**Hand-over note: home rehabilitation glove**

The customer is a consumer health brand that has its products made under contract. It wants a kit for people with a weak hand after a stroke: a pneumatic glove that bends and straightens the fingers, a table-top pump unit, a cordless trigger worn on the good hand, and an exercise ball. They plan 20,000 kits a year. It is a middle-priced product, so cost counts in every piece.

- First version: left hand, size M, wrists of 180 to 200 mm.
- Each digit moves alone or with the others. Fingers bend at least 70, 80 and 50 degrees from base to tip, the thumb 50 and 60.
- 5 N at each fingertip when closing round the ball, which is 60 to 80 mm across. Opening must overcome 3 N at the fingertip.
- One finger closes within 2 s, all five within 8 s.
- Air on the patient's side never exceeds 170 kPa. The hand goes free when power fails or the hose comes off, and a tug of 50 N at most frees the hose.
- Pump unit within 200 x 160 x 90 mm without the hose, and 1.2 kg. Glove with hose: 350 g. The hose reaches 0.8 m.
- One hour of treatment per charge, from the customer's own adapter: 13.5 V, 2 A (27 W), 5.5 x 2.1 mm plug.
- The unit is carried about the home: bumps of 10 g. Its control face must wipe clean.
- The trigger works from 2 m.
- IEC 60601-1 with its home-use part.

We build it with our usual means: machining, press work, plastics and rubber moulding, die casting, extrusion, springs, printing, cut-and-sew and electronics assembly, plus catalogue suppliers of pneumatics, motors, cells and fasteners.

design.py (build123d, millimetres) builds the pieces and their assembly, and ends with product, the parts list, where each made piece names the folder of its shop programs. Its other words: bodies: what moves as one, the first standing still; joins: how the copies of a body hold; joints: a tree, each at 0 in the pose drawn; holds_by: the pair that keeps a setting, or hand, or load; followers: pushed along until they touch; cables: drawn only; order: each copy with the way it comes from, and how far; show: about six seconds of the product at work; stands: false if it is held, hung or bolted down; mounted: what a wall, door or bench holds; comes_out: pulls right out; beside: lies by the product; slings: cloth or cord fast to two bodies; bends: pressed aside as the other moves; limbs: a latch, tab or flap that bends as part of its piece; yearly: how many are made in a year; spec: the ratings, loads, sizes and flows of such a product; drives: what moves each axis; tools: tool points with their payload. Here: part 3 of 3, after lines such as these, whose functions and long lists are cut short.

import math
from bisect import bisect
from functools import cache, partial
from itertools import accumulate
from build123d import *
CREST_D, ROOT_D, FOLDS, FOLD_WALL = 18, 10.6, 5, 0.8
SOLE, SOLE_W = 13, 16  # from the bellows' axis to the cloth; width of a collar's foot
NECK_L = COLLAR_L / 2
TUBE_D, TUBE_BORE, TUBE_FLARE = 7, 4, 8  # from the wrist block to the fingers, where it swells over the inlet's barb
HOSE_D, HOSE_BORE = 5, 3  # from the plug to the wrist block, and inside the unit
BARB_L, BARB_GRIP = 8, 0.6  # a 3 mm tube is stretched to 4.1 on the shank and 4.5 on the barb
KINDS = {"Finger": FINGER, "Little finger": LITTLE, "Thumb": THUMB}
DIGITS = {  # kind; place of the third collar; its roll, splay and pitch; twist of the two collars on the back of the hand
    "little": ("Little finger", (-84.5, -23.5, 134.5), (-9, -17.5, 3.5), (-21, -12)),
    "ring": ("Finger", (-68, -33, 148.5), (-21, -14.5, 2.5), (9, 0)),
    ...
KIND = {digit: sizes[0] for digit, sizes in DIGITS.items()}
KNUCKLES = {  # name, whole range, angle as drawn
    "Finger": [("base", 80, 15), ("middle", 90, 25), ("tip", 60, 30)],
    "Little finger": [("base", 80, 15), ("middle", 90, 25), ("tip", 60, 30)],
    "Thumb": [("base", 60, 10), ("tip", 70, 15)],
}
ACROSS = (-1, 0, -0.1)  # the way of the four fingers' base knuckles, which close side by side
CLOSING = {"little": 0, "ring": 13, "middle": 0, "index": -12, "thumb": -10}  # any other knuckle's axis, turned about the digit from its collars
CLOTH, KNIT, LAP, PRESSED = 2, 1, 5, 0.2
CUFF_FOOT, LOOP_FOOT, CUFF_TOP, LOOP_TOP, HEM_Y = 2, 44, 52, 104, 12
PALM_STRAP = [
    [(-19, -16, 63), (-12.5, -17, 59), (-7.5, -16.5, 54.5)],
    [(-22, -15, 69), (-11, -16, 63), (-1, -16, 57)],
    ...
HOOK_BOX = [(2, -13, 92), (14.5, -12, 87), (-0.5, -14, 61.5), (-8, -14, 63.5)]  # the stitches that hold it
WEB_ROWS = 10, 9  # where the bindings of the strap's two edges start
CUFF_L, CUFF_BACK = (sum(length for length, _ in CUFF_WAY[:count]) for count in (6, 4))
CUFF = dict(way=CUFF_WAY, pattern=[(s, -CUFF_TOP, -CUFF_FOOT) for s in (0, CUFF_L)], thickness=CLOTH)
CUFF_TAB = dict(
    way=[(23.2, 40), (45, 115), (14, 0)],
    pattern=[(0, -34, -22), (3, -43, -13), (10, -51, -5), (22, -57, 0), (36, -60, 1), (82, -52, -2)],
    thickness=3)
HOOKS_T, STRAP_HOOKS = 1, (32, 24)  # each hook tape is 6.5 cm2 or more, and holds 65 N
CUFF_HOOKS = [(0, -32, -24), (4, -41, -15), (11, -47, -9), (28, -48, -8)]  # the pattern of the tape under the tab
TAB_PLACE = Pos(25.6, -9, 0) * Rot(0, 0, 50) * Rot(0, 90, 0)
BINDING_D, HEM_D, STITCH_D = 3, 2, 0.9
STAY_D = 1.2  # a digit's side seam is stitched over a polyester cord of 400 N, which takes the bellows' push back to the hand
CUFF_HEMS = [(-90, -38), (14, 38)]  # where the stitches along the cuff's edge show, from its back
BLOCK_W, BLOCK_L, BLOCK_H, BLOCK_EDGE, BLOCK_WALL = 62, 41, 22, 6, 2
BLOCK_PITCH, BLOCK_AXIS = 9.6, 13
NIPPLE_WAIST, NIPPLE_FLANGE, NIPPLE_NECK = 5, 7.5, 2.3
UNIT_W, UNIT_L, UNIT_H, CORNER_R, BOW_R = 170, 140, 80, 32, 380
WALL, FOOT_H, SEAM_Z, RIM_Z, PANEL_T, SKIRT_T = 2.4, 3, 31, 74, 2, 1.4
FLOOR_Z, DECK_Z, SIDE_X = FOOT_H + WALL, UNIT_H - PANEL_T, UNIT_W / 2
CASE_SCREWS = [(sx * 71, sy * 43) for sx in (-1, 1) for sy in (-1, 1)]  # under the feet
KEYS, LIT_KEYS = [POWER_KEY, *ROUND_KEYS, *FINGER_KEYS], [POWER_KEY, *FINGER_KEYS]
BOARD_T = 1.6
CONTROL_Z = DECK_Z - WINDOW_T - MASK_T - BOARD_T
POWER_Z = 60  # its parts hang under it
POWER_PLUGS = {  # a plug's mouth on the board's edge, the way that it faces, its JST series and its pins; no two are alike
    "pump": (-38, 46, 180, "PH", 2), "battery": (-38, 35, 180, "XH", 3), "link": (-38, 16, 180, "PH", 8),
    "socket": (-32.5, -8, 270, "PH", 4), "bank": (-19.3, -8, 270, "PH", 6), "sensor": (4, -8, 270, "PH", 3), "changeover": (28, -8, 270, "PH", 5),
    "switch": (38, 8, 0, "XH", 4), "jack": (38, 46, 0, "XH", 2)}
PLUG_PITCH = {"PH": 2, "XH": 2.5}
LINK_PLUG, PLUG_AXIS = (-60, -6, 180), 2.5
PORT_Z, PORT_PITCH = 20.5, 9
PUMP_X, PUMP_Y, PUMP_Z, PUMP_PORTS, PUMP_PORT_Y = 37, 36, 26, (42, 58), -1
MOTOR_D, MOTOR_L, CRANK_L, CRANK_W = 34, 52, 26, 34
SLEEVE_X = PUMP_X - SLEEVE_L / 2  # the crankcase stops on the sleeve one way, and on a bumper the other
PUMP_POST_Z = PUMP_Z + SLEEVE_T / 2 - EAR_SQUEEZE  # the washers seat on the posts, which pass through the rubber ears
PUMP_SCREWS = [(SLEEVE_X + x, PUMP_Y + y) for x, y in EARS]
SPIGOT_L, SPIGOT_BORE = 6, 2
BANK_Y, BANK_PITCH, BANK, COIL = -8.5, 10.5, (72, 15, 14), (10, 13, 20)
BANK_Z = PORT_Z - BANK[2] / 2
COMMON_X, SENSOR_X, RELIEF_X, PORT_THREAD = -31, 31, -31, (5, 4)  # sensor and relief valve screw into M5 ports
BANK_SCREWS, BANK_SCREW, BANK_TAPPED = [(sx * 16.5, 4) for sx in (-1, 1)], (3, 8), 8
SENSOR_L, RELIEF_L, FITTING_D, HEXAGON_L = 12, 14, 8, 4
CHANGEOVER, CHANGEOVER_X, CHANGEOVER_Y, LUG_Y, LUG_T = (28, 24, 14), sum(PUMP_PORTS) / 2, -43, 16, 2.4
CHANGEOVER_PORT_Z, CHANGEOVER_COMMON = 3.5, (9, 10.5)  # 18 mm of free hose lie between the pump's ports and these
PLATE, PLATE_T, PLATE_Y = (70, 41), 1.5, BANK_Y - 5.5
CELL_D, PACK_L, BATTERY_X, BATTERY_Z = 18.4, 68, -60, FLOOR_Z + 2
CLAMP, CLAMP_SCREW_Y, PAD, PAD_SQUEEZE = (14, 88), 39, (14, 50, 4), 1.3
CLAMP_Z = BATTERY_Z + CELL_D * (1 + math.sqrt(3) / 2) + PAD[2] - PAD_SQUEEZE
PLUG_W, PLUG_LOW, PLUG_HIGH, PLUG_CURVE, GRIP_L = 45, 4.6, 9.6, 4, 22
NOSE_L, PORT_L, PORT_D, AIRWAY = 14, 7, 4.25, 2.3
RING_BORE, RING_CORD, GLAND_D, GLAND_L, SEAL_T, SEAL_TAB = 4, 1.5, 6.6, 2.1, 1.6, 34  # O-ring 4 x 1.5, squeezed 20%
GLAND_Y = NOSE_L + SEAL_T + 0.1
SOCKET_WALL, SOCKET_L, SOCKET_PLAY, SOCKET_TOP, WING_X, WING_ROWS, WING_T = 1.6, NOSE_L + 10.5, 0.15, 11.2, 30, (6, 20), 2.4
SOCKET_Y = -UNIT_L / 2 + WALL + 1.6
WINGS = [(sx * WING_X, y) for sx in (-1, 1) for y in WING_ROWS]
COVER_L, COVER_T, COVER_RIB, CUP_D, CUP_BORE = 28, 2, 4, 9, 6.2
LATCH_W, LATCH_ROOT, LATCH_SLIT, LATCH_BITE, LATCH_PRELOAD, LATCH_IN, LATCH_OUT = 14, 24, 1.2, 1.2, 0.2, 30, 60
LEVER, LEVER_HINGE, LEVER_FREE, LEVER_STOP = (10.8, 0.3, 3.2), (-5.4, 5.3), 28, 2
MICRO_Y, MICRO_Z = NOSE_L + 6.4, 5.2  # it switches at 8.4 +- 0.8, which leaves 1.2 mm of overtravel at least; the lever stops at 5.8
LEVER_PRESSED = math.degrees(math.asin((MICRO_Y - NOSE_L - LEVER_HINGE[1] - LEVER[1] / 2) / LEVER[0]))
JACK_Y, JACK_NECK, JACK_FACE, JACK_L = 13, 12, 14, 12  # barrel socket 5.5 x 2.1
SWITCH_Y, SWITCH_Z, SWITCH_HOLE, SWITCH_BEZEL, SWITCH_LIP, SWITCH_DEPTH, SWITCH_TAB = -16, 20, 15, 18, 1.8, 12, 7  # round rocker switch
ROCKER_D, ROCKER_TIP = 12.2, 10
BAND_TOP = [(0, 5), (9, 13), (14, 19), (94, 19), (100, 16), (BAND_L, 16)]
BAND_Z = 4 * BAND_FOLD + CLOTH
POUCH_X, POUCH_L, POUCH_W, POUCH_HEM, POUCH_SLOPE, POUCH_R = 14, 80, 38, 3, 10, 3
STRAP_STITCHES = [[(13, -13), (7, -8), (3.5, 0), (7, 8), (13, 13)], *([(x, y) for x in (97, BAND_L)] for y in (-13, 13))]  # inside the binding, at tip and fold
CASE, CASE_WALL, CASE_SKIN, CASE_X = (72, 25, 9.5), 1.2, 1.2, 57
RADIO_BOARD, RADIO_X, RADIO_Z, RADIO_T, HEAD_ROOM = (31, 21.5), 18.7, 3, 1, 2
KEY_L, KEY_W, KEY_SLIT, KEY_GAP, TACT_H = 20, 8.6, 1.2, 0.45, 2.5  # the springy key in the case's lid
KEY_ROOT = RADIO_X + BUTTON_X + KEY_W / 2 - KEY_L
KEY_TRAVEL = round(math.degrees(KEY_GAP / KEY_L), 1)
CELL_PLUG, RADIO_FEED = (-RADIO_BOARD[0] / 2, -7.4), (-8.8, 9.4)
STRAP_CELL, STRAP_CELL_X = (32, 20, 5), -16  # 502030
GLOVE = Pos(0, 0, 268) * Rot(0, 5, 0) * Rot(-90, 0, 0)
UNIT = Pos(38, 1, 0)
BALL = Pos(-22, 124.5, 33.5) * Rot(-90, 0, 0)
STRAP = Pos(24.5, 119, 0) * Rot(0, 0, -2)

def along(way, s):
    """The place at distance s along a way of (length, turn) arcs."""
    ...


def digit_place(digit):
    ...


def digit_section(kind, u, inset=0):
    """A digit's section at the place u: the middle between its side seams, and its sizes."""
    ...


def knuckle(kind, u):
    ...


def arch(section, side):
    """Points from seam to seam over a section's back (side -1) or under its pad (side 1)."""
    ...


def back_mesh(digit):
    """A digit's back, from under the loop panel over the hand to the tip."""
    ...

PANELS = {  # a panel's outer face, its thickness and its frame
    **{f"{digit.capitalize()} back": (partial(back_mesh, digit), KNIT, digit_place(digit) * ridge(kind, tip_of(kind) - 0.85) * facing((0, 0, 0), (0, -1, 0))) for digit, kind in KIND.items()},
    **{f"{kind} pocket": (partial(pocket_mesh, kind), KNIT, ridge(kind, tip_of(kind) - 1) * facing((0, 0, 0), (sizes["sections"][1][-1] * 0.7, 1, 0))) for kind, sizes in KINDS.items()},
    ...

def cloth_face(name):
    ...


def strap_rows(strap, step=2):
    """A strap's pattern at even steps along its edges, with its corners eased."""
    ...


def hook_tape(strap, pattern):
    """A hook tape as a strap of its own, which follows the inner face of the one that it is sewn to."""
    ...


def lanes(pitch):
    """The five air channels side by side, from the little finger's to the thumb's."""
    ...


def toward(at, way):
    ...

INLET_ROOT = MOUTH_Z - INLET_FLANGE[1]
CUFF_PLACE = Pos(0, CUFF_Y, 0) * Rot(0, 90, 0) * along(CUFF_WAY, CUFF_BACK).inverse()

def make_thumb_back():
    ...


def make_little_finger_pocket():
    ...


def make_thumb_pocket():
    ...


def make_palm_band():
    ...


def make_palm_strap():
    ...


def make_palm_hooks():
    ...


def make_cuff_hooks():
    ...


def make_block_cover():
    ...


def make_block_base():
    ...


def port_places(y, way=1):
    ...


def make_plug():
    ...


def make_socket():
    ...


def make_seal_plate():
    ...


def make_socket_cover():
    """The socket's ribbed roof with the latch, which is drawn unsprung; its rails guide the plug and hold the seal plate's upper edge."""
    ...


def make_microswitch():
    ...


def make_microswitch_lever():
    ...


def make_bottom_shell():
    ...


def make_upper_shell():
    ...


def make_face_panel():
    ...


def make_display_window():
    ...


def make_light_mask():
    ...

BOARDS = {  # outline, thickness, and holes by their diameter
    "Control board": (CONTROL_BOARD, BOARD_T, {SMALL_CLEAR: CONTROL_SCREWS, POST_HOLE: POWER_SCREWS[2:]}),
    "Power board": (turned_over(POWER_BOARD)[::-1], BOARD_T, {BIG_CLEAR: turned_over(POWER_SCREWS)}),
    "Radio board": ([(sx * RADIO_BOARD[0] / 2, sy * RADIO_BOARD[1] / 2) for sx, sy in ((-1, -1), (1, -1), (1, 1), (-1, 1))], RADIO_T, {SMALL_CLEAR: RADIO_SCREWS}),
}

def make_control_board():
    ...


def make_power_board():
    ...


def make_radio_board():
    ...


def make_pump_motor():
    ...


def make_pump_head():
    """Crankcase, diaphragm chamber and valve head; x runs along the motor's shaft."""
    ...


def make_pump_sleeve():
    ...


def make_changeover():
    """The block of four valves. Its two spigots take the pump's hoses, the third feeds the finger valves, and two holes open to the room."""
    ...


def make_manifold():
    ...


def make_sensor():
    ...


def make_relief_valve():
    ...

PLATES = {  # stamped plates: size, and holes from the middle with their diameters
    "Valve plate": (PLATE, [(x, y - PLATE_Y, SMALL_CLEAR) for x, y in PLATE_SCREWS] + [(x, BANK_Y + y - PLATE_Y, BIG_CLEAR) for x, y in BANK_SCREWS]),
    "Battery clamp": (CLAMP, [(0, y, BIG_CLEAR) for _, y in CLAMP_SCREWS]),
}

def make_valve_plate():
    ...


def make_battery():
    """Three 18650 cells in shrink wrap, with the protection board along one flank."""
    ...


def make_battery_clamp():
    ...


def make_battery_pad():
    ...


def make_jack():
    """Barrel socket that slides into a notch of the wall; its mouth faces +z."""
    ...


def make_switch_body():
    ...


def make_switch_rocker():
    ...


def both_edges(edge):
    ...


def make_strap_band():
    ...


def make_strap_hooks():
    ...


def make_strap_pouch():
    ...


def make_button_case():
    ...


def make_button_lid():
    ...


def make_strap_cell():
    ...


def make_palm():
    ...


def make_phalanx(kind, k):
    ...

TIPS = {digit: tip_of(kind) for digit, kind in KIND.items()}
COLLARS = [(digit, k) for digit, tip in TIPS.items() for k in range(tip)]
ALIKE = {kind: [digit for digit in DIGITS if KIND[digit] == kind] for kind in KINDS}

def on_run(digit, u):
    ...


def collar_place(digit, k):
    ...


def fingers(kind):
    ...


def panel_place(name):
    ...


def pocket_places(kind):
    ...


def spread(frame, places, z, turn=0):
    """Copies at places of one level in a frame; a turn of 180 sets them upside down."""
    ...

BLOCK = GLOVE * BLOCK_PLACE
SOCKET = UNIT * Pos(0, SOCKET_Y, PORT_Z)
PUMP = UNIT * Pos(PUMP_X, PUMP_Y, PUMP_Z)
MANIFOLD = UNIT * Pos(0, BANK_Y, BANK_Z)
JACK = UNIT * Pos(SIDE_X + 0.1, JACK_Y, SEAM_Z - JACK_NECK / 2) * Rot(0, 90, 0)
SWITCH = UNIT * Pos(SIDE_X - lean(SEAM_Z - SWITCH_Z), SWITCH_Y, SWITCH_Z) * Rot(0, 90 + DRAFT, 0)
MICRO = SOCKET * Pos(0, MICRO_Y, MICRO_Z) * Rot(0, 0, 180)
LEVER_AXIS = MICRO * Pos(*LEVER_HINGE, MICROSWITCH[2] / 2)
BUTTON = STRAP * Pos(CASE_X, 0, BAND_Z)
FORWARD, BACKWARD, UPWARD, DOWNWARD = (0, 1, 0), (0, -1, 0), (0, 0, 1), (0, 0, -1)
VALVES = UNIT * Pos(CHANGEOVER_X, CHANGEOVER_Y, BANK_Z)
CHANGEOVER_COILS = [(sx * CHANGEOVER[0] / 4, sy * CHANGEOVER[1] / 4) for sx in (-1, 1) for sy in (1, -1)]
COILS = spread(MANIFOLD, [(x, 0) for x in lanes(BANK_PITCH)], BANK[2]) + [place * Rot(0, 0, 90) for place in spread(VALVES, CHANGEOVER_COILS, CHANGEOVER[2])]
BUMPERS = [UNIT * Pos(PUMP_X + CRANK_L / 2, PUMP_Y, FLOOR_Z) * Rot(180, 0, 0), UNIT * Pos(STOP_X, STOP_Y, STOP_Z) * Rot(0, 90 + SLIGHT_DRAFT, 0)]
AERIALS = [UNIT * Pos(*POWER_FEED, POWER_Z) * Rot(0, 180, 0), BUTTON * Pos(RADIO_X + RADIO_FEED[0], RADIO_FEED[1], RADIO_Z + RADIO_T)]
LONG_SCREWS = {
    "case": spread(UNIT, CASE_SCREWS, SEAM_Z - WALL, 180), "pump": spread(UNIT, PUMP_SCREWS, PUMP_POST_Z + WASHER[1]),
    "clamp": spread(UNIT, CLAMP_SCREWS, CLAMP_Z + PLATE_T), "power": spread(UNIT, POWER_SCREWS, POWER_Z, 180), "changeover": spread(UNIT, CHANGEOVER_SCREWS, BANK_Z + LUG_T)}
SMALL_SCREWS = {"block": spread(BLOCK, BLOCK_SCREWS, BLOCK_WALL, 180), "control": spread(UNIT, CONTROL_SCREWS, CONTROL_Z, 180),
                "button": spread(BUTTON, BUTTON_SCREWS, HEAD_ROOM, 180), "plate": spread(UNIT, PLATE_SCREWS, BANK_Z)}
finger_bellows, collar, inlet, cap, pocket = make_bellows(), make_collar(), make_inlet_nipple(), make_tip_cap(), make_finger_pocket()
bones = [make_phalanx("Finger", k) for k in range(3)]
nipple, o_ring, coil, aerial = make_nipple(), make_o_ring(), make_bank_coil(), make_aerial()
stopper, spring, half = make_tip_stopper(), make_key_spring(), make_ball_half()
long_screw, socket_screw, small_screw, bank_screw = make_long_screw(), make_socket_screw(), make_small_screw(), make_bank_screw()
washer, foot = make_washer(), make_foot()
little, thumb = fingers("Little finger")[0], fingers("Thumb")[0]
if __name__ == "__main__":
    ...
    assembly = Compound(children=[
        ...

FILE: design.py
        panel_place("Thumb back") * make_thumb_back(),  # Thumb back-1
        panel_place("Palm band") * make_palm_band(),  # Palm band-1
        panel_place("Palm strap") * make_palm_strap(),  # Palm strap-1
        panel_place("Palm hooks") * make_palm_hooks(),  # Palm hooks-1
        GLOVE * TAB_PLACE * hook_tape(CUFF_TAB, CUFF_HOOKS)["place"] * make_cuff_hooks(),  # Cuff hooks-1
        *[place * pocket for place in pocket_places("Finger")],  # Finger pocket
        pocket_places("Little finger")[0] * make_little_finger_pocket(),  # Little finger pocket-1
        pocket_places("Thumb")[0] * make_thumb_pocket(),  # Thumb pocket-1
        BLOCK * make_block_base(),  # Block base-1
        BLOCK * make_block_cover(),  # Block cover-1
        *[BLOCK * toward((x, 0, BLOCK_AXIS), FORWARD) * nipple for x in lanes(BLOCK_PITCH)],  # Nipple
        SOCKET * make_plug(),  # Plug-1
        *[SOCKET * place * o_ring for place in port_places(GLAND_Y + GLAND_L / 2)],  # O-ring
        GLOVE * make_palm(),  # Hand-1
        *[place * bones[0] for place in fingers("Finger")],  # Finger base bone
        *[place * bones[1] for place in fingers("Finger")],  # Finger middle bone
        *[place * bones[2] for place in fingers("Finger")],  # Finger tip bone
        little * make_phalanx("Little finger", 0),  # Little finger base bone-1
        little * make_phalanx("Little finger", 1),  # Little finger middle bone-1
        little * make_phalanx("Little finger", 2),  # Little finger tip bone-1
        thumb * make_phalanx("Thumb", 0),  # Thumb base bone-1
        thumb * make_phalanx("Thumb", 1),  # Thumb tip bone-1
        UNIT * make_bottom_shell(),  # Bottom shell-1
        UNIT * make_upper_shell(),  # Upper shell-1
        UNIT * Pos(0, 0, UNIT_H) * make_face_panel(),  # Face panel-1
        UNIT * Pos(0, 0, DECK_Z) * make_display_window(),  # Display window-1
        UNIT * Pos(0, 0, CONTROL_Z + BOARD_T) * make_light_mask(),  # Light mask-1
        *[place * spring for place in spread(UNIT, KEYS, CONTROL_Z + BOARD_T)],  # Key spring
        UNIT * Pos(0, 0, CONTROL_Z) * make_control_board(),  # Control board-1
        UNIT * Pos(0, 0, POWER_Z + BOARD_T) * Rot(0, 180, 0) * make_power_board(),  # Power board-1
        SOCKET * make_socket(),  # Socket-1

        SOCKET * Pos(0, GLAND_Y - 0.05, 0) * Rot(90, 0, 0) * make_seal_plate(),  # Seal plate-1
        SOCKET * make_socket_cover(),  # Socket cover-1
        MICRO * make_microswitch(),  # Microswitch-1
        LEVER_AXIS * Rot(0, 0, LEVER_PRESSED) * make_microswitch_lever(),  # Microswitch lever-1
        PUMP * Rot(0, 90, 0) * Rot(0, 0, 90) * make_pump_motor(),  # Pump motor-1
        PUMP * make_pump_head(),  # Pump head-1
        UNIT * Pos(SLEEVE_X, PUMP_Y, PUMP_Z) * make_pump_sleeve(),  # Pump sleeve-1
        *[place * foot for place in BUMPERS],  # Bumper
        VALVES * make_changeover(),  # Changeover block-1
        *[place * coil for place in COILS[len(DIGITS):]],  # Changeover coil
        MANIFOLD * make_manifold(),  # Valve manifold-1
        *[place * coil for place in COILS[:len(DIGITS)]],  # Valve coil
        MANIFOLD * Pos(SENSOR_X, 0, BANK[2]) * make_sensor(),  # Pressure sensor-1
        MANIFOLD * Pos(RELIEF_X, 0, BANK[2]) * make_relief_valve(),  # Relief valve-1
        UNIT * Pos(0, PLATE_Y, BANK_Z - PLATE_T) * make_valve_plate(),  # Valve plate-1
        UNIT * Pos(BATTERY_X, 0, BATTERY_Z) * make_battery(),  # Battery-1
        UNIT * Pos(BATTERY_X, 0, CLAMP_Z - PAD[2]) * make_battery_pad(),  # Battery pad-1
        UNIT * Pos(BATTERY_X, 0, CLAMP_Z) * make_battery_clamp(),  # Battery clamp-1
        JACK * make_jack(),  # Jack-1
        SWITCH * make_switch_body(),  # Switch body-1
        SWITCH * make_switch_rocker(),  # Switch rocker-1
        *[place * long_screw for group in LONG_SCREWS.values() for place in group],  # Long screw
        *[place * socket_screw for place in spread(SOCKET, WINGS, WING_T / 2 + COVER_T)],  # Socket screw
        *[place * small_screw for group in SMALL_SCREWS.values() for place in group],  # Small screw
        *[place * bank_screw for place in spread(MANIFOLD, BANK_SCREWS, -PLATE_T, 180)],  # Bank screw
        *[place * washer for place in spread(UNIT, PUMP_SCREWS, PUMP_POST_Z)],  # Washer
        *[place * foot for place in spread(UNIT, CASE_SCREWS, FOOT_H)],  # Foot
        STRAP * make_strap_band(),  # Strap band-1
        STRAP * Pos(BAND_TOP[1][0] + STRAP_HOOKS[0] / 2, 0, BAND_Z - CLOTH - HOOKS_T) * make_strap_hooks(),  # Strap hooks-1
        STRAP * Pos(POUCH_X, 0, BAND_Z) * make_strap_pouch(),  # Strap pouch-1
        BUTTON * make_button_case(),  # Button case-1
        BUTTON * Pos(0, 0, CASE[2] - CASE_SKIN) * make_button_lid(),  # Button lid-1
        BUTTON * Pos(RADIO_X, 0, RADIO_Z) * make_radio_board(),  # Radio board-1
        *[place * aerial for place in AERIALS],  # Aerial
        BUTTON * Pos(STRAP_CELL_X, 0, CASE_SKIN) * make_strap_cell(),  # Strap cell-1
        *[BALL * Rot(0, turn, 0) * half for turn in (0, 180)],  # Ball half
    ])


# ---------------------------------------------------------------- the glove's joints
def copies(piece, count, first=1):
    return [f"{piece}-{n}" for n in range(first, first + count)]


def screws(piece, groups, name):
    before = sum(len(places) for places in list(groups.values())[:list(groups).index(name)])
    return copies(piece, len(groups[name]), before + 1)


def collar_of(digit, k):
    return f"Collar-{COLLARS.index((digit, k)) + 1}" if (digit, k) in COLLARS else f"Tip cap-{list(DIGITS).index(digit) + 1}"


def bellows_of(digit):
    return f"{KINDS[KIND[digit]]['bellows']}-{ALIKE[KIND[digit]].index(digit) + 1}"


def inlet_of(digit):
    return f"Inlet nipple-{list(DIGITS).index(digit) + 1}"


def stopper_of(digit):
    return f"Tip stopper-{list(DIGITS).index(digit) + 1}"


def part_of(digit, part):
    return f"{KIND[digit]} {part}-{ALIKE[KIND[digit]].index(digit) + 1}"


def back_of(digit):
    return f"{digit.capitalize()} back-1"


def links_of(digit):
    return ["frame", *(f"{digit} {name}" for name, _, _ in KNUCKLES[KIND[digit]])]


def link_at(digit, k):
    """The body that carries a collar."""
    return links_of(digit)[sum(u < k for u in KINDS[KIND[digit]]["knuckles"])]


def cloth_under(digit, k):
    return "Loop panel-1" if k < KINDS[KIND[digit]]["root"][0] else back_of(digit)


def point(place, at=(0, 0, 0)):
    return [round(v, 2) for v in (place * Pos(*at)).position]


def heading(place, way):
    return [round(v, 4) for v in ((place * Pos(*way)).position - place.position).normalized()]


# The corded side seams lie level with the knuckles' axes and carry the push, so the knit between the collars is free to stretch (0.15 N/mm).
# Closing, at 150 kPa, a bellows pushes with 22 N as drawn: 0.52 N m, which is the drives' rating. Round the ball it has 16 N left, which is 5 N
# at the fingertip, and in the tight fist 9 N (5 N on the little finger).
# Opening, at -70 kPa, it pulls with 17 N in the fist and 8.5 N as drawn: 0.2 N m, or 2 N at a fingertip.
# The pump strokes one digit in 1.5 s and all five in 6.5 s; the drives' speed is that of all five.
WORKING_KPA, RELIEF_KPA, PUSH, STROKE_SECONDS = 150, 170, 22, 6.5
BODIES, JOINTS, SLINGS, BENDS, DRIVES, GLOVE_JOINS = {"frame": []}, [], [], [], [], []
for digit, kind in KIND.items():
    links, tube, back, pouch = links_of(digit), bellows_of(digit), back_of(digit), part_of(digit, "pocket")
    for k, (u, (name, whole, drawn)) in enumerate(zip(KINDS[kind]["knuckles"], KNUCKLES[kind])):
        axis = GLOVE * digit_place(digit) * knuckle(kind, u) * Rot(0, 0, CLOSING[digit])
        way = heading(axis, (-1, 0, 0)) if k or kind == "Thumb" else heading(GLOVE, ACROSS)
        BODIES[links[k + 1]] = [part_of(digit, f"{name} bone")]
        JOINTS.append({"name": links[k + 1], "type": "hinge", "on": links[k], "moves": links[k + 1], "at": point(axis), "axis": way,
                       "range": [-drawn, whole - drawn], "flexes": pouch if name == "tip" else tube})
        if k:
            JOINTS[-1]["holds_by"] = "load"
            BENDS += [[soft, part_of(digit, f"{name} bone")] for soft in (tube, back)]
        else:
            torque = PUSH * (SOLE - PRESSED + digit_section(kind, u)[2]) / 1000
            DRIVES.append({"joint": links[1], "by": [collar_of(digit, int(u)), tube], "rated": round(torque, 2),
                           "peak": round(torque * RELIEF_KPA / WORKING_KPA, 2), "speed": round(whole / STROKE_SECONDS)})
    BODIES[links[1]].append(tube)
    BODIES[links[-1]] += [back, stopper_of(digit)]
    BODIES[links[1 if kind == "Thumb" else -1]].append(pouch)
    SLINGS.append([back, *links[:2]])
    for k in range(TIPS[digit] + 1):
        link, holder = link_at(digit, k), collar_of(digit, k)
        BODIES[link].append(holder)
        for soft, join, carriers in ((tube, "clamp", links[:2]), (cloth_under(digit, k), "sew", [*links[:2], links[-1]])):
            if link in carriers:
                GLOVE_JOINS.append([soft, holder, join])
            else:
                BENDS.append([soft, holder])
    BENDS += [[tube, other] for other in (stopper_of(digit), pouch) if other in BODIES[links[-1]]]
    GLOVE_JOINS += [[tube, inlet_of(digit), "press"], [back, "Loop panel-1", "sew"], [pouch, back, "sew"]]


def pose(closed, digits=DIGITS):
    """The driven knuckles of some digits at a share of their range."""
    return {f"{digit} {name}": round(closed * whole - drawn) for digit in digits for name, whole, drawn in KNUCKLES[KIND[digit]][:1]}


# ---------------------------------------------------------------- tubes, leads and bindings
def stop(place, at, way, body="frame"):
    return [body, point(place, at), heading(place, way)]


def cable(d, finish, *through):
    return {"d": d, "finish": finish, "through": list(through)}


def on_spigot(place, root, way, last=False):
    """The straight end of a tube on a spigot."""
    ends = [Vector(root), Vector(root) + Vector(way) * SPIGOT_L]
    return [stop(place, at, -Vector(way)) for at in ends[::-1]] if last else [stop(place, at, way) for at in ends]


def plug_pin(name, k):
    """Where the lead of one pin enters a plug of the power board. k counts from pin 1; the board hangs upside down."""
    x, y, angle, series, count = POWER_PLUGS[name]
    return stop(UNIT * Pos(x, y, POWER_Z - PLUG_AXIS) * Rot(0, 0, angle), (0, PLUG_PITCH[series] * ((count - 1) / 2 - k), 0), (-1, 0, 0))


def loom(name, starts, way, *via, d=1.3, side=(0, 1, 0), colours=("red", "black", "yellow")):
    """Leads from a part's terminals, side by side through the places via, to a plug."""
    return [cable(d, f"{colours[k]} plastic", stop(UNIT, start, way),
                  *(stop(UNIT, Vector(at) + Vector(side) * (k - (len(starts) - 1) / 2) * (d + 0.2), on) for at, on in via), plug_pin(name, k))
            for k, start in enumerate(starts)]


def sewn(d, finish, place, points, bodies=None):
    """A binding or a row of stitches through points of the cloth."""
    points = [Vector(p) for p in points]
    return cable(d, finish, *(stop(place, p, points[min(k + 1, len(points) - 1)] - points[max(k - 1, 0)], bodies[k] if bodies else "frame") for k, p in enumerate(points)))


BLACK, BLACK_CLOTH, ORANGE_CLOTH, BLACK_TUBE, CLEAR_TUBE = "#151515 plastic", "#17171a fabric", "#f8862c fabric", "#1b1b1b rubber", "#e6e6e0 rubber"
THREAD = "#c9581a fabric"
TUBE_WAYS = {"thumb": [((7, -17, 56.5), (0.6, 0.6, 0.55))]}  # over the cuff's edge
BUNDLE = [(-4.2, -1.4), (-2.6, 3.6), (0, -4.4), (2.6, 3.6), (4.2, -1.4)]  # the five hoses, gathered
HOSE_WAY = [((-31, -36, 296), (-0.25, -1, -0.15)), ((-50, -92, 262), (-0.25, -0.7, -1)), ((-80, -140, 120), (-0.05, -0.3, -1)), ((-70, -200, 14), (0.7, -0.7, -0.35)),
            ((5, -232, 7), (1, 0, 0)), ((175, -232, 7), (1, 0, 0)), ((205, -204, 7), (0, 1, 0)), ((175, -177, 7), (-1, 0, 0)), ((72, -177, 7), (-1, 0, 0)),
            ((38, -145, 12), (0, 1, 0.15))]  # the hose is 1 m long


def hose(k):
    x, port, (u, v) = lanes(BLOCK_PITCH)[k], lanes(PORT_PITCH)[-1 - k], BUNDLE[k]
    through = [stop(BLOCK, (x, -y, BLOCK_AXIS), (0, -1, 0)) for y in (NIPPLE_NECK / 2 + 1.2, BLOCK_L / 2)]
    for at, way in HOSE_WAY:
        way = Vector(way).normalized()
        across = Vector(UPWARD).cross(way).normalized()
        through.append(stop(Location(), Vector(at) + across * u + across.cross(way) * -v, way))
    return cable(HOSE_D, BLACK_TUBE, *through, *(stop(SOCKET, (port, -GRIP_L - y, 0), FORWARD, "plug") for y in (BARB_L, 0)))


def tab_edge():
    rows = strap_rows(CUFF_TAB, 5)
    edge = [(s, a - 0.8) for s, a, _ in rows[:0:-2]] + [(-0.8, sum(rows[0][1:]) / 2)] + [(s, b + 0.8) for s, _, b in rows[2::2]]
    return [(along(CUFF_TAB["way"], s) * Pos(x, 0, 0)).position for s, x in edge]


def on_strap(strap, start, end, count=3):
    """Points along a line of a strap's pattern, on its outer face."""
    places = [Vector(start) + (Vector(end) - Vector(start)) * k / count for k in range(count + 1)]
    return [(along(strap["way"], at.X) * Pos(at.Y, -strap["thickness"] / 2, 0)).position for at in places]


def side_seam(digit):
    """The corded seam from the loop panel along one side of a digit, round its tip and back. It hems the back, and joins the pocket to it."""
    kind, mesh = KIND[digit], back_mesh(digit)
    rows, tip = mesh[2:-6:4] + mesh[-5::2], digit_place(digit) * knuckle(kind, TIPS[digit] + 0.5)
    way = [*(row[0] for row in rows), tip.position, *(row[-1] for row in rows[::-1])]
    knuckles = [Plane(digit_place(digit) * knuckle(kind, u)) for u in KINDS[kind]["knuckles"]]
    return sewn(STAY_D, THREAD, GLOVE, way, [links_of(digit)[sum(plane.to_local_coords(at).Z > 0 for plane in knuckles)] for at in way])


def mouth_hem(digit):
    """The black hem under a digit, where its pocket begins."""
    u = KINDS[KIND[digit]]["mouth"]
    edge = arch(digit_section(KIND[digit], u), 1)
    return sewn(HEM_D, BLACK_CLOTH, GLOVE * digit_place(digit), edge, [link_at(digit, u)] * len(edge))


def strap_seams():
    """The palm strap's box of stitches, and its bindings in the web."""
    face, corners = PANELS["Palm strap"][2] * cloth_face("Palm strap"), [Vector(at) for at in HOOK_BOX]
    box = [[face.closest_points(a + (b - a) * k / 4)[0] for k in range(5)] for a, b in zip(corners, corners[1:] + corners[:1])]
    return [*(sewn(STITCH_D, THREAD, GLOVE, side) for side in box), *(sewn(BINDING_D, BLACK_CLOTH, GLOVE, [row[k] for row in PALM_STRAP[first:]]) for k, first in zip((0, -1), WEB_ROWS))]


# The clear tubes are silicone of 70 Shore A, which holds 500 kPa on its barbs.
AIR_TUBES = [
    *(cable(TUBE_D, BLACK_TUBE, *(stop(BLOCK, (x, y, BLOCK_AXIS), FORWARD) for y in (NIPPLE_NECK / 2 + 1.2, BLOCK_L / 2 - BLOCK_WALL)), *(stop(GLOVE, *via) for via in TUBE_WAYS.get(digit, ())),
            *(stop(collar_place(digit, 0), (0, 0, INLET_ROOT - z), UPWARD) for z in (BARB_L / 2, 0))) for digit, x in zip(DIGITS, lanes(BLOCK_PITCH))),
    *(cable(TUBE_FLARE, BLACK_TUBE, *(stop(collar_place(digit, 0), (0, 0, INLET_ROOT - z), UPWARD) for z in (BARB_L, 0))) for digit in DIGITS),
    *(hose(k) for k in range(len(DIGITS))),
    *(cable(HOSE_D, CLEAR_TUBE, stop(SOCKET, (a, SOCKET_L, 0), FORWARD), stop(MANIFOLD, (b, -BANK[1] / 2, BANK[2] / 2), FORWARD))
      for a, b in zip(lanes(PORT_PITCH), lanes(BANK_PITCH))),
    *(cable(HOSE_D, CLEAR_TUBE, *on_spigot(UNIT, (x, PUMP_PORT_Y, PORT_Z), BACKWARD),
            *on_spigot(VALVES, (x - CHANGEOVER_X, CHANGEOVER[1] / 2, CHANGEOVER_PORT_Z), FORWARD, last=True)) for x in PUMP_PORTS),
    cable(HOSE_D, CLEAR_TUBE, *on_spigot(VALVES, (-CHANGEOVER[0] / 2, *CHANGEOVER_COMMON), (-1, 0, 0)), stop(UNIT, (9.5, -29.5, 38), (-0.35, 0, 1)),
          stop(UNIT, (-25.5, -38.5, 39.5), (-0.37, -0.15, -1)), *on_spigot(MANIFOLD, (COMMON_X, -BANK[1] / 2, BANK[2] / 2), BACKWARD, last=True)),
]
COIL_Z, TAG_X, BRIDGE_RISE = BANK_Z + BANK[2] + COIL[2] - 4, 1, 5
BANK_TAGS = [UNIT * Pos(x, BANK_Y - COIL[1] / 2, COIL_Z) * Rot(90, 0, 0) for x in lanes(BANK_PITCH)[::-1]]  # from the little finger's valve to the thumb's
CHANGEOVER_TAGS = spread(VALVES, CHANGEOVER_COILS, CHANGEOVER[2] + COIL[2])


def coil_tags(coils):
    """The leads of a set of valves in the order of their plug's pins: the common plus, then each coil's own."""
    return [("red", coils[0] * Pos(TAG_X, 0, 0)), *(("black", coil * Pos(-TAG_X, 0, 0)) for coil in coils)]


def bridge(a, b, aside):
    """The wire that carries the common plus from one coil to the next, so that each contact of the plug takes one lead."""
    run = (a.inverse() * b).position
    return cable(1, "red plastic", stop(a, (TAG_X, 0, 0), UPWARD), stop(a, run / 2 + (TAG_X, 0, BRIDGE_RISE) + aside, run), stop(b, (TAG_X, 0, 0), DOWNWARD))


# Each lead between the shells is cut 120 mm longer, so that the lid can lie beside the base; the slack is left out
LEADS = [
    *loom("pump", [(PUMP_X - MOTOR_L - 5, PUMP_Y + sy * 12, PUMP_Z) for sy in (-1, 1)], (-1, 0, 0), ((-38, 42, 36), (-1, 0.2, 1)), ((-49, 46, 50), UPWARD), d=1.6),
    *loom("battery", [(BATTERY_X + 12, 20 + 2 * k, 29) for k in range(3)], (1, 0, 1), ((-45, 26, 39), (-0.4, 0.5, 1)), ((-49, 34, 50), (0, 0.2, 1)), d=1.6),
    *loom("jack", [(SIDE_X - JACK_L - 1.5, JACK_Y + sy * 2.5, SEAM_Z - JACK_NECK / 2 + 1.2) for sy in (1, -1)], UPWARD, ((66, 30, 52), (-0.6, 1, 0.5)), d=1.6, side=(-1, 0, 0)),
    *loom("switch", [(SIDE_X - SWITCH_DEPTH - 4, SWITCH_Y + sy * 3.5, SWITCH_Z + 2.4) for sy in (1, -1)], UPWARD, ((62, -4, 50), (-0.6, 0.8, 0.8)),
          d=1.6, side=(0, -1, 0), colours=("red", "red")),
    *loom("sensor", [(SENSOR_X + 1.5 * k, BANK_Y, BANK_Z + BANK[2] + SENSOR_L) for k in (1, 0, -1)], UPWARD, ((27, -18, 50), (-0.7, -0.8, 0.1)), ((14, -25, 52), (-1, 0, 0.3)),
          d=1, side=(-1, 1, 0)),
    *(cable(1, f"{colour} plastic", stop(tag, (0, 0, 0), UPWARD),
            stop(UNIT, (POWER_PLUGS["changeover"][0] + 10 - 2.5 * k, -24, POWER_Z - PLUG_AXIS + 1.2 * k), (-0.6, 1, 0)), plug_pin("changeover", k))
      for k, (colour, tag) in enumerate(coil_tags(CHANGEOVER_TAGS))),
    *(bridge(CHANGEOVER_TAGS[a], CHANGEOVER_TAGS[b], aside) for a, b, aside in ((0, 1, (1, 0, 0)), (1, 3, (0, -3, 0)), (3, 2, (1, 0, 0)))),
    *loom("socket", [(sx * 5.08, SOCKET_Y + MICRO_Y + 5, PORT_Z + MICRO_Z + 2.9) for sx in (1, -1)], FORWARD, ((-4, -27, 34), (-0.3, 0.2, 1)), ((-22, -28, 53), (-1, -0.1, 0.4)), d=1, side=(-1, 0, 0)),
    *(cable(1, f"{colour} plastic", stop(tag, (0, 0, 0), UPWARD),
            stop(UNIT, ((x + POWER_PLUGS["bank"][0]) / 2, k / 2 - 24.5, 52), (POWER_PLUGS["bank"][0] - x, 0, 14)), plug_pin("bank", k))
      for k, (colour, tag) in enumerate(coil_tags(BANK_TAGS)) for x in [(UNIT.inverse() * tag).position.X]),
    *(bridge(a, b, (0, -3, 0)) for a, b in zip(BANK_TAGS, BANK_TAGS[1:])),
    *(cable(1, "grey plastic", stop(UNIT, (LINK_PLUG[0], LINK_PLUG[1] - 7 + 2 * k, CONTROL_Z - PLUG_AXIS), (-1, 0, 0)),
            stop(UNIT, (LINK_PLUG[0] - 7, LINK_PLUG[1] - 3 + 2 * k, 63), (0, 0.7, -1)), plug_pin("link", k)) for k in range(8)),
    *(cable(0.8, f"{colour} plastic", stop(BUTTON, (STRAP_CELL_X + STRAP_CELL[0] / 2, CELL_PLUG[1] + 3 * dy, 5), (1, 0, 0)),
            stop(BUTTON, (RADIO_X + CELL_PLUG[0], CELL_PLUG[1] + dy, RADIO_Z + RADIO_T + 1.5), (1, 0, 0))) for colour, dy in (("red", 0.5), ("black", -0.5))),
]
TOP_EDGE = [(x, y + math.copysign(0.8, y), BAND_Z - CLOTH / 2) for x, y in both_edges(BAND_TOP[::-1])]
POUCH_ENDS = [[(POUCH_X + 1 + 4 * (y / 17) ** 4, y, BAND_Z + CLOTH + 1) for y in (-17, -13, 0, 13, 17)],
              [(POUCH_X + POUCH_L + 0.8, y, BAND_Z + z) for y, z in ((-18, 2), (-15, 8), (-8, 9), (8, 9), (15, 8), (18, 2))]]
BINDINGS = [sewn(BINDING_D, BLACK_CLOTH, place, edge) for place, edge in ((GLOVE * TAB_PLACE, tab_edge()), *((STRAP, edge) for edge in (TOP_EDGE, *POUCH_ENDS)))]
SEAMS = [
    *(seam(digit) for digit in DIGITS for seam in (side_seam, mouth_hem)),
    *strap_seams(),
    *(sewn(STITCH_D, BLACK_CLOTH, STRAP, [(x, y, BAND_Z) for x, y in row]) for row in STRAP_STITCHES),
    *(sewn(HEM_D, BLACK_CLOTH, GLOVE * CUFF_PLACE, on_strap(CUFF, *((CUFF_BACK + s, -CUFF_FOOT - HEM_D) for s in ends), 8)) for ends in CUFF_HEMS),
]


# ---------------------------------------------------------------- the product
def made(material, finish, *names, **more):
    return {name: {"folder": name.lower().replace(" ", "_"), "material": material, "finish": finish, **more} for name in names}


def bought(what, material, finish, grams, **more):
    return {"bought": what, "material": material, "finish": finish, "grams": grams, **more}


def put(names, way=UPWARD, travel=60, frame=None):
    return {"put": [names] if isinstance(names, str) else list(names), "from": heading(frame, way) if frame else list(way), "travel": travel}


HAND = "silicone training hand, left, size M, with jointed fingers"
BONES = [part_of(digit, f"{name} bone") for digit, kind in KIND.items() for name, _, _ in KNUCKLES[kind]]
PUMP_UNIT = "diaphragm pump 12 V 1 A, 5 L/min, +200 and -88 kPa"
VALVE_BANK = "bank of five solenoid valves 12 V 0.1 A, two-way, open at rest, 300 kPa"
VALVE_BLOCK = "block of four solenoid valves 12 V 0.1 A, two-way, open at rest, 300 kPa"
PLUG_SWITCH = "long-stroke lever microswitch 12.8 x 6.5 x 5.8, 0.1 A 30 V"
PORT_TAIL = [{"male": True, "d": PORT_THREAD[0], "pitch": 0.8, "from": [0, 0, 0], "to": [0, 0, -PORT_THREAD[1]]}]
ROCKER = "snap-in power switch with a plain round rocker, keyed 15 mm cut-out, 3 A"


def sew_on(name, travel=60):
    return put(f"{name}-1", UPWARD, travel, panel_place(name))


def actuator_steps(digit):
    """Collars and pocket are sewn on first. The bellows is stoppered and pinched into the collars from the side, and the nipple is pushed into its mouth."""
    return [*(put(collar_of(digit, k), BACKWARD, 25, collar_place(digit, k)) for k in range(TIPS[digit] + 1)),
            put(part_of(digit, "pocket"), UPWARD, 25, pocket_places(KIND[digit])[ALIKE[KIND[digit]].index(digit)]),
            {"group": f"{digit} bellows", "steps": [{"put": [bellows_of(digit)]}, put(stopper_of(digit), UPWARD, 12, on_run(digit, TIPS[digit]))]},
            {"put": [f"@{digit} bellows"], "path": [[round(length * v, 2) for v in heading(on_run(digit, 2), way)] for way, length in (((-1, 0, 0), CREST_D + 1), (BACKWARD, 60))]},
            put(inlet_of(digit), DOWNWARD, 12, on_run(digit, 0))]


GLOVE_STEPS = [
    {"put": ["Hand-1", *BONES]},
    *(sew_on(f"{digit.capitalize()} back") for digit in DIGITS),
    put("Loop panel-1", BACKWARD, 70, GLOVE), sew_on("Palm band"),
    {"group": "cuff", "steps": [{"put": ["Cuff-1"]}, put("Block base-1", UPWARD, 20, BLOCK), put(copies("Nipple", 5), UPWARD, 20, BLOCK), put("Block cover-1", UPWARD, 30, BLOCK),
                                put(screws("Small screw", SMALL_SCREWS, "block"), DOWNWARD, 15, BLOCK)]},
    put("@cuff", (-0.5, -1, 0), 70, GLOVE),
    sew_on("Palm hooks"), sew_on("Palm strap"), put("Cuff hooks-1", (1, 0, 0), 60, GLOVE), put("Cuff tab-1", (1, 0.7, 0), 60, GLOVE),
    *(step for digit in reversed(DIGITS) for step in actuator_steps(digit)),
]
UNIT_STEPS = [
    {"put": ["Bottom shell-1"]},
    {"group": "socket", "steps": [
        {"put": ["Socket-1"]}, put(copies("O-ring", 5), BACKWARD, 15), put("Seal plate-1", travel=20), put(["Microswitch-1", "Microswitch lever-1"], travel=15)]},
    put("@socket"), put("Socket cover-1"), put(copies("Socket screw", len(WINGS))),
    {"group": "valves", "steps": [
        {"put": ["Valve manifold-1", *copies("Valve coil", 5)]}, put("Valve plate-1", DOWNWARD, 20), put(copies("Bank screw", 2), DOWNWARD, 15),
        put(["Pressure sensor-1", "Relief valve-1"], travel=30)]},
    put("@valves"), put(screws("Small screw", SMALL_SCREWS, "plate")),
    put(["Changeover block-1", *copies("Changeover coil", 4)]), put(screws("Long screw", LONG_SCREWS, "changeover")), put("Bumper-1"), put("Bumper-2", (-1, 0, 2)),
    {"group": "pump", "steps": [{"put": ["Pump motor-1", "Pump head-1"]}, put("Pump sleeve-1", (-1, 0, 0))]},
    put("@pump"), put(copies("Washer", 4)), put(screws("Long screw", LONG_SCREWS, "pump")),
    put("Jack-1"), put(["Switch body-1", "Switch rocker-1"], travel=30, frame=SWITCH),
    put("Battery-1"),
    {"group": "clamp", "steps": [{"put": ["Battery clamp-1"]}, put("Battery pad-1", DOWNWARD, 10)]},
    put("@clamp"), put(screws("Long screw", LONG_SCREWS, "clamp")),
    {"group": "lid", "steps": [
        {"put": ["Upper shell-1"]}, {"group": "face", "steps": [{"put": ["Display window-1"]}, put("Face panel-1", travel=20)]},
        put("@face", travel=20), put("Light mask-1", DOWNWARD),
        {"group": "keys", "steps": [{"put": ["Control board-1"]}, put(copies("Key spring", len(KEYS)), travel=15)]},
        put("@keys", DOWNWARD), put(screws("Small screw", SMALL_SCREWS, "control"), DOWNWARD),
        {"group": "power", "steps": [{"put": ["Power board-1"]}, put("Aerial-1", DOWNWARD, 15)]},
        put("@power", DOWNWARD), put(screws("Long screw", LONG_SCREWS, "power"), DOWNWARD)]},
    put("@lid"), put(screws("Long screw", LONG_SCREWS, "case"), DOWNWARD), put(copies("Foot", 4), DOWNWARD, 10),
    put("Plug-1", BACKWARD, 30),
]
STRAP_STEPS = [
    {"put": ["Strap band-1"]}, put("Strap hooks-1", (-1, 0, 0), 60, STRAP),
    {"group": "button", "steps": [
        {"put": ["Button case-1"]}, {"group": "radio", "steps": [{"put": ["Radio board-1"]}, put("Aerial-2", travel=15)]},
        put("@radio", travel=15), put("Strap cell-1", travel=15),
        {"put": ["Button lid-1"], "path": [[round(CASE_WALL * v, 2) for v in heading(STRAP, (1, 0, 0))], [0, 0, 15]]}, put(screws("Small screw", SMALL_SCREWS, "button"), DOWNWARD, 15)]},
    put("Strap pouch-1", travel=20), put("@button", (1, 0, 0), POUCH_L, STRAP),
]

product = {
    "name": "Pneumatic hand rehabilitation glove with pump unit",
    "yearly": 20000,
    "pieces": {
        **made("TPU", "#161616 plastic", *(sizes["bellows"] for sizes in KINDS.values()), flexible=True),
        **made("TPU", BLACK, "Tip stopper"),
        **made("PA6", BLACK, "Collar", "Tip cap", "Plug", "Socket"),
        **made("acetal (POM)", BLACK, "Socket cover", "Seal plate"),
        **made("fabric", BLACK_CLOTH, "Cuff", "Cuff tab", "Loop panel", "Palm hooks", "Cuff hooks", "Strap hooks", "Strap band", "Strap pouch"),
        **made("fabric", ORANGE_CLOTH, *(name for name in PANELS if name != "Palm hooks")),
        **made("ABS", BLACK, "Inlet nipple", "Block base", "Block cover", "Light mask", "Button case", "Button lid"),
        **made("PC-ABS V0", "#0e0e0e plastic", "Bottom shell"),
        **made("PC-ABS V0", "#fb9616 plastic", "Upper shell"),
        **made("PC", "#070707 plastic", "Face panel"),
        **made("PC", "#d2d6cc plastic", "Display window"),
        **made("stainless steel 304", "tin", "Key spring"),
        **made("FR4", "green", *BOARDS),
        **made("galvanised steel DX51D", "zinc steel", *PLATES),
        **made("rubber EPDM", "black rubber", "Pump sleeve"),
        **made("foam", "dark grey foam", "Battery pad"),
        **made("TPE", "#62cbf4 plastic", "Ball half"),

        "Nipple": bought("reducing hose nipple 4 to 3 mm, flanged", "PP", "white plastic", 0.3),
        "O-ring": {"bought": "ORING 4x1.5", "material": "rubber NBR"},
        "Microswitch": bought(PLUG_SWITCH, "PBT", "black plastic", 0.5),
        "Microswitch lever": bought(PLUG_SWITCH, "stainless steel 301", "stainless steel", 0.1),
        "Pump motor": bought(PUMP_UNIT, "steel", "zinc steel", 190),
        "Pump head": bought(PUMP_UNIT, "PA6-GF30", "#2b2b2b plastic", 75),
        "Bumper": {"bought": "FOOT 10x3"},
        "Changeover block": bought(VALVE_BLOCK, "PBT-GF30", "#d8d4c8 plastic", 16),
        "Changeover coil": bought(VALVE_BLOCK, "steel", "zinc steel", 14),
        "Valve manifold": bought(VALVE_BANK, "PBT-GF30", "#d8d4c8 plastic", 25, threads=[
            *({"male": False, "d": BANK_SCREW[0], "pitch": 0.5, "from": [x, y, 0], "to": [x, y, BANK_TAPPED]} for x, y in BANK_SCREWS),
            *({**PORT_TAIL[0], "male": False, "from": [x, 0, BANK[2]], "to": [x, 0, BANK[2] - PORT_THREAD[1] - 0.5]} for x in (SENSOR_X, RELIEF_X))]),
        "Valve coil": bought(VALVE_BANK, "steel", "zinc steel", 14),
        "Pressure sensor": bought("pressure sensor -100 to 200 kPa, 5 V, amplified, M5 with seal", "brass", "brass", 4, threads=PORT_TAIL),
        "Relief valve": bought(f"relief valve {RELIEF_KPA} kPa, M5 with seal", "brass", "brass", 5, threads=PORT_TAIL),
        "Aerial": bought("helical aerial 433 MHz, 4 x 13, tinned", "copper", "tin", 0.3),
        "Battery": bought("lithium-ion pack 11.1 V 2600 mAh, three 18650 cells with protection and thermistor", "cells in shrink wrap", "#2a62c9 plastic", 150),
        "Jack": bought("DC socket 5.5 x 2.1, 3 A, square slide-in face", "PBT-GF30", "#2e2e30 plastic", 2),
        "Switch body": bought(ROCKER, "PA6", "#2a2a2c plastic", 2.5),
        "Switch rocker": bought(ROCKER, "PC", "#2a2a2c plastic", 0.6),
        "Strap cell": bought("rechargeable lithium-polymer pouch cell 502030, 3.7 V, 0.25 Ah, with protection board and plug", "cell in aluminium foil", "aluminium", 6),
        "Long screw": {"bought": "TAPPING 2.9x9.5"},
        "Socket screw": {"bought": "TAPPING 2.9x13"},
        "Small screw": {"bought": "TAPPING 2.2x6.5"},
        "Bank screw": {"bought": "ISO7045 M3x8"},  # with a locking patch
        "Washer": bought("wide washer DIN 9021 M3.5, 3.7 x 11 x 0.8", "steel", "zinc steel", 0.5),
        "Foot": {"bought": "FOOT 10x3"},
        "Hand": bought(HAND, "silicone", "#b9795c rubber", 330, prop=True),
        **{name.rpartition("-")[0]: bought(HAND, "silicone", "#b9795c rubber", 8, prop=True) for name in BONES},
    },
    "bodies": {**BODIES, "rocker": ["Switch rocker-1"], "plug": ["Plug-1"], "lever": ["Microswitch lever-1"]},
    "joins": [
        *GLOVE_JOINS,
        *([a, b, "sew"] for a, b in (
            ("Block base-1", "Cuff-1"), ("Cuff-1", "Loop panel-1"), ("Cuff tab-1", "Cuff-1"), ("Palm band-1", "Loop panel-1"), ("Palm strap-1", "Palm band-1"),
            ("Palm hooks-1", "Palm strap-1"), ("Cuff hooks-1", "Cuff tab-1"), ("Strap hooks-1", "Strap band-1"), ("Strap pouch-1", "Strap band-1"))),
        ["Cuff-1", "Hand-1", "clamp"],  # tab and palm strap are drawn tight, and their hooks cling to the loop faces under them
        # Panel, pad and cell are held by adhesive tape.
        *([a, b, "glue"] for a, b in (("Face panel-1", "Upper shell-1"), ("Battery pad-1", "Battery clamp-1"), ("Strap cell-1", "Button case-1"))),
        ["Face panel-1", "Display window-1", "overmould"],
        *([name, "Bottom shell-1", "glue"] for name in copies("Foot", 4) + copies("Bumper", 2)),
        *([name, "Control board-1", "solder"] for name in copies("Key spring", len(KEYS))),
        ["Aerial-1", "Power board-1", "solder"], ["Aerial-2", "Radio board-1", "solder"], ["Pump sleeve-1", "Pump motor-1", "press"],
        ["Switch body-1", "Bottom shell-1", "snap"], ["Ball half-1", "Ball half-2", "weld"],
        ["Strap pouch-1", "Button lid-1", "clamp"],  # the stretched pouch grips the case, which slides out of its mouth
    ],
    "joints": [
        *reversed(JOINTS),  # from the fingertips to the hand
        {"name": "power", "type": "hinge", "on": "frame", "moves": "rocker", "at": point(SWITCH), "axis": heading(SWITCH, (-1, 0, 0)),
         "range": [0, 2 * ROCKER_TIP], "holds_by": ["Switch rocker-1", "Switch body-1"]},
        {"name": "unplug", "type": "slide", "on": "frame", "moves": "plug", "at": point(SOCKET), "axis": list(BACKWARD), "range": [0, NOSE_L + PORT_L + 4],
         "comes_out": True, "holds_by": ["Plug-1", "Socket cover-1"]},
        {"name": "plug switch", "type": "hinge", "on": "frame", "moves": "lever", "at": point(LEVER_AXIS), "axis": list(UPWARD),
         "range": [round(angle - LEVER_PRESSED, 1) for angle in (LEVER_STOP, LEVER_FREE)]}],
    "limbs": [
        {"name": "latch", "of": "Socket cover-1", "box": [[-LATCH_W / 2 - 0.3, -1, PLUG_HIGH - 2], [LATCH_W / 2 + 0.3, LATCH_ROOT - LATCH_SLIT / 2, SOCKET_TOP + COVER_T + 1]],
         "at": point(SOCKET, (0, LATCH_ROOT, SOCKET_TOP + COVER_T / 2)), "axis": [-1, 0, 0], "range": [0, 5]},
        # The key's range ends where it meets the switch, which then gives 0.2 mm more
        {"name": "mirror key", "of": "Button lid-1", "box": [[KEY_ROOT, -KEY_W / 2 - 0.3, -3], [KEY_ROOT + KEY_L + 0.3, KEY_W / 2 + 0.3, CASE_SKIN + 1]],
         "at": point(BUTTON, (KEY_ROOT, 0, CASE[2] - CASE_SKIN / 2)), "axis": heading(BUTTON, FORWARD), "range": [0, KEY_TRAVEL]}],
    "followers": [{"joint": "latch", "between": ["latch", "Plug-1"], "toward": -1},
                  {"joint": "plug switch", "between": ["Microswitch lever-1", "Plug-1"], "toward": 1}],
    "slings": SLINGS,
    "bends": BENDS,
    "drives": DRIVES,
    "tools": [{"on": collar_of(digit, tip), "at": point(on_run(digit, tip), (0, SOLE, 0)), "payload_kg": 0.5} for digit, tip in TIPS.items()],  # a grip of 5 N a finger
    # Supply rails
    #   13.5 V, 2 A: adapter, jack, "jack" leads; 2 A fuse, a step-up stage to 15 V and the 1 A, 12.6 V charger on the power board. They draw 1.35 A.
    #   11.1 V, 1.7 A: battery, "battery" leads (the third is its thermistor), 3 A fuse, rocker switch on the "switch" leads.
    #     The rocker switch cuts pump and valves, which vents the glove. Pump, 1 A: MOSFET with PWM, "pump" leads.
    #     Four changeover valves, 0.1 A each, two at a time: a MOSFET and a diode for each, "changeover" leads.
    #     Five finger valves, 0.1 A each: the same, "bank" leads. The comparator for the pressure limits runs on this rail too.
    #   5 V, 0.18 A: regulator on the power board; microcontroller, radio, pressure sensor ("sensor" leads),
    #     microswitch ("socket" leads), and the control board's lamps and touch chips ("link" leads).
    #   3.7 V, 15 mA: the strap's own cell, on a plug to its radio board, where a regulator gives encoder and transmitter 3.0 V.
    "cables": [*AIR_TUBES, *LEADS, *BINDINGS, *SEAMS],
    "order": [
        {"group": "glove", "steps": GLOVE_STEPS}, {"put": ["@glove"]},
        {"group": "unit", "steps": UNIT_STEPS}, put("@unit", (1, 0, 0), 200),
        {"group": "strap", "steps": STRAP_STEPS}, put("@strap", FORWARD),
        {"group": "ball", "steps": [{"put": ["Ball half-1"]}, put("Ball half-2", DOWNWARD, 30, BALL)]}, put("@ball", FORWARD),
    ],
    "show": [
        {"move": {"power": 2 * ROCKER_TIP}, "light": True, "seconds": 0.5},
        {"move": pose(0), "seconds": 1.1},
        {"move": {**pose(0.8), **pose(0.25, ["thumb"]), "mirror key": KEY_TRAVEL}, "seconds": 1.6},
        {"move": {**pose(0), "mirror key": 0}, "seconds": 1},
        {"move": pose(0.7, ["thumb"]), "seconds": 0.6},
        {"move": pose(0, ["thumb"]), "seconds": 0.6},
        {"move": {**pose(0.45, ["index"]), **pose(0.38, ["thumb"])}, "seconds": 1},
        {"move": {drive["joint"]: 0 for drive in DRIVES}, "seconds": 1.6},
    ],
    "stands": False,
    "mounted": ["Hand-1"],
    "beside": ["Ball half-1", "Ball half-2", "Strap band-1", "Strap hooks-1", "Strap pouch-1", "Button lid-1"],  # with what the pouch holds
    # Mass: 1,080 g for the unit and 300 g for the glove, without the hand that wears it.
    "spec": {"grams": 1380, "volts": 13.5, "watts": 27, "loads": [{"in": name, "bar": RELIEF_KPA / 100} for name in ("Bellows-1", "Plug-1", "Socket-1")], "flows": [
        *({"of": "air", "bar": WORKING_KPA / 100, "in": point(on_run(digit, 0), (0, 0, INLET_ROOT - BARB_L + 1)), "out": point(on_run(digit, tip), (0, 0, -NECK_L - 2)), "bore": 2} for digit, tip in TIPS.items()),
        *({"of": "air", "bar": WORKING_KPA / 100, "in": point(SOCKET, (x, SOCKET_L - 1, 0)), "out": point(SOCKET, (x, 3 - GRIP_L, 0)), "bore": 1.5} for x in lanes(PORT_PITCH))]},
}
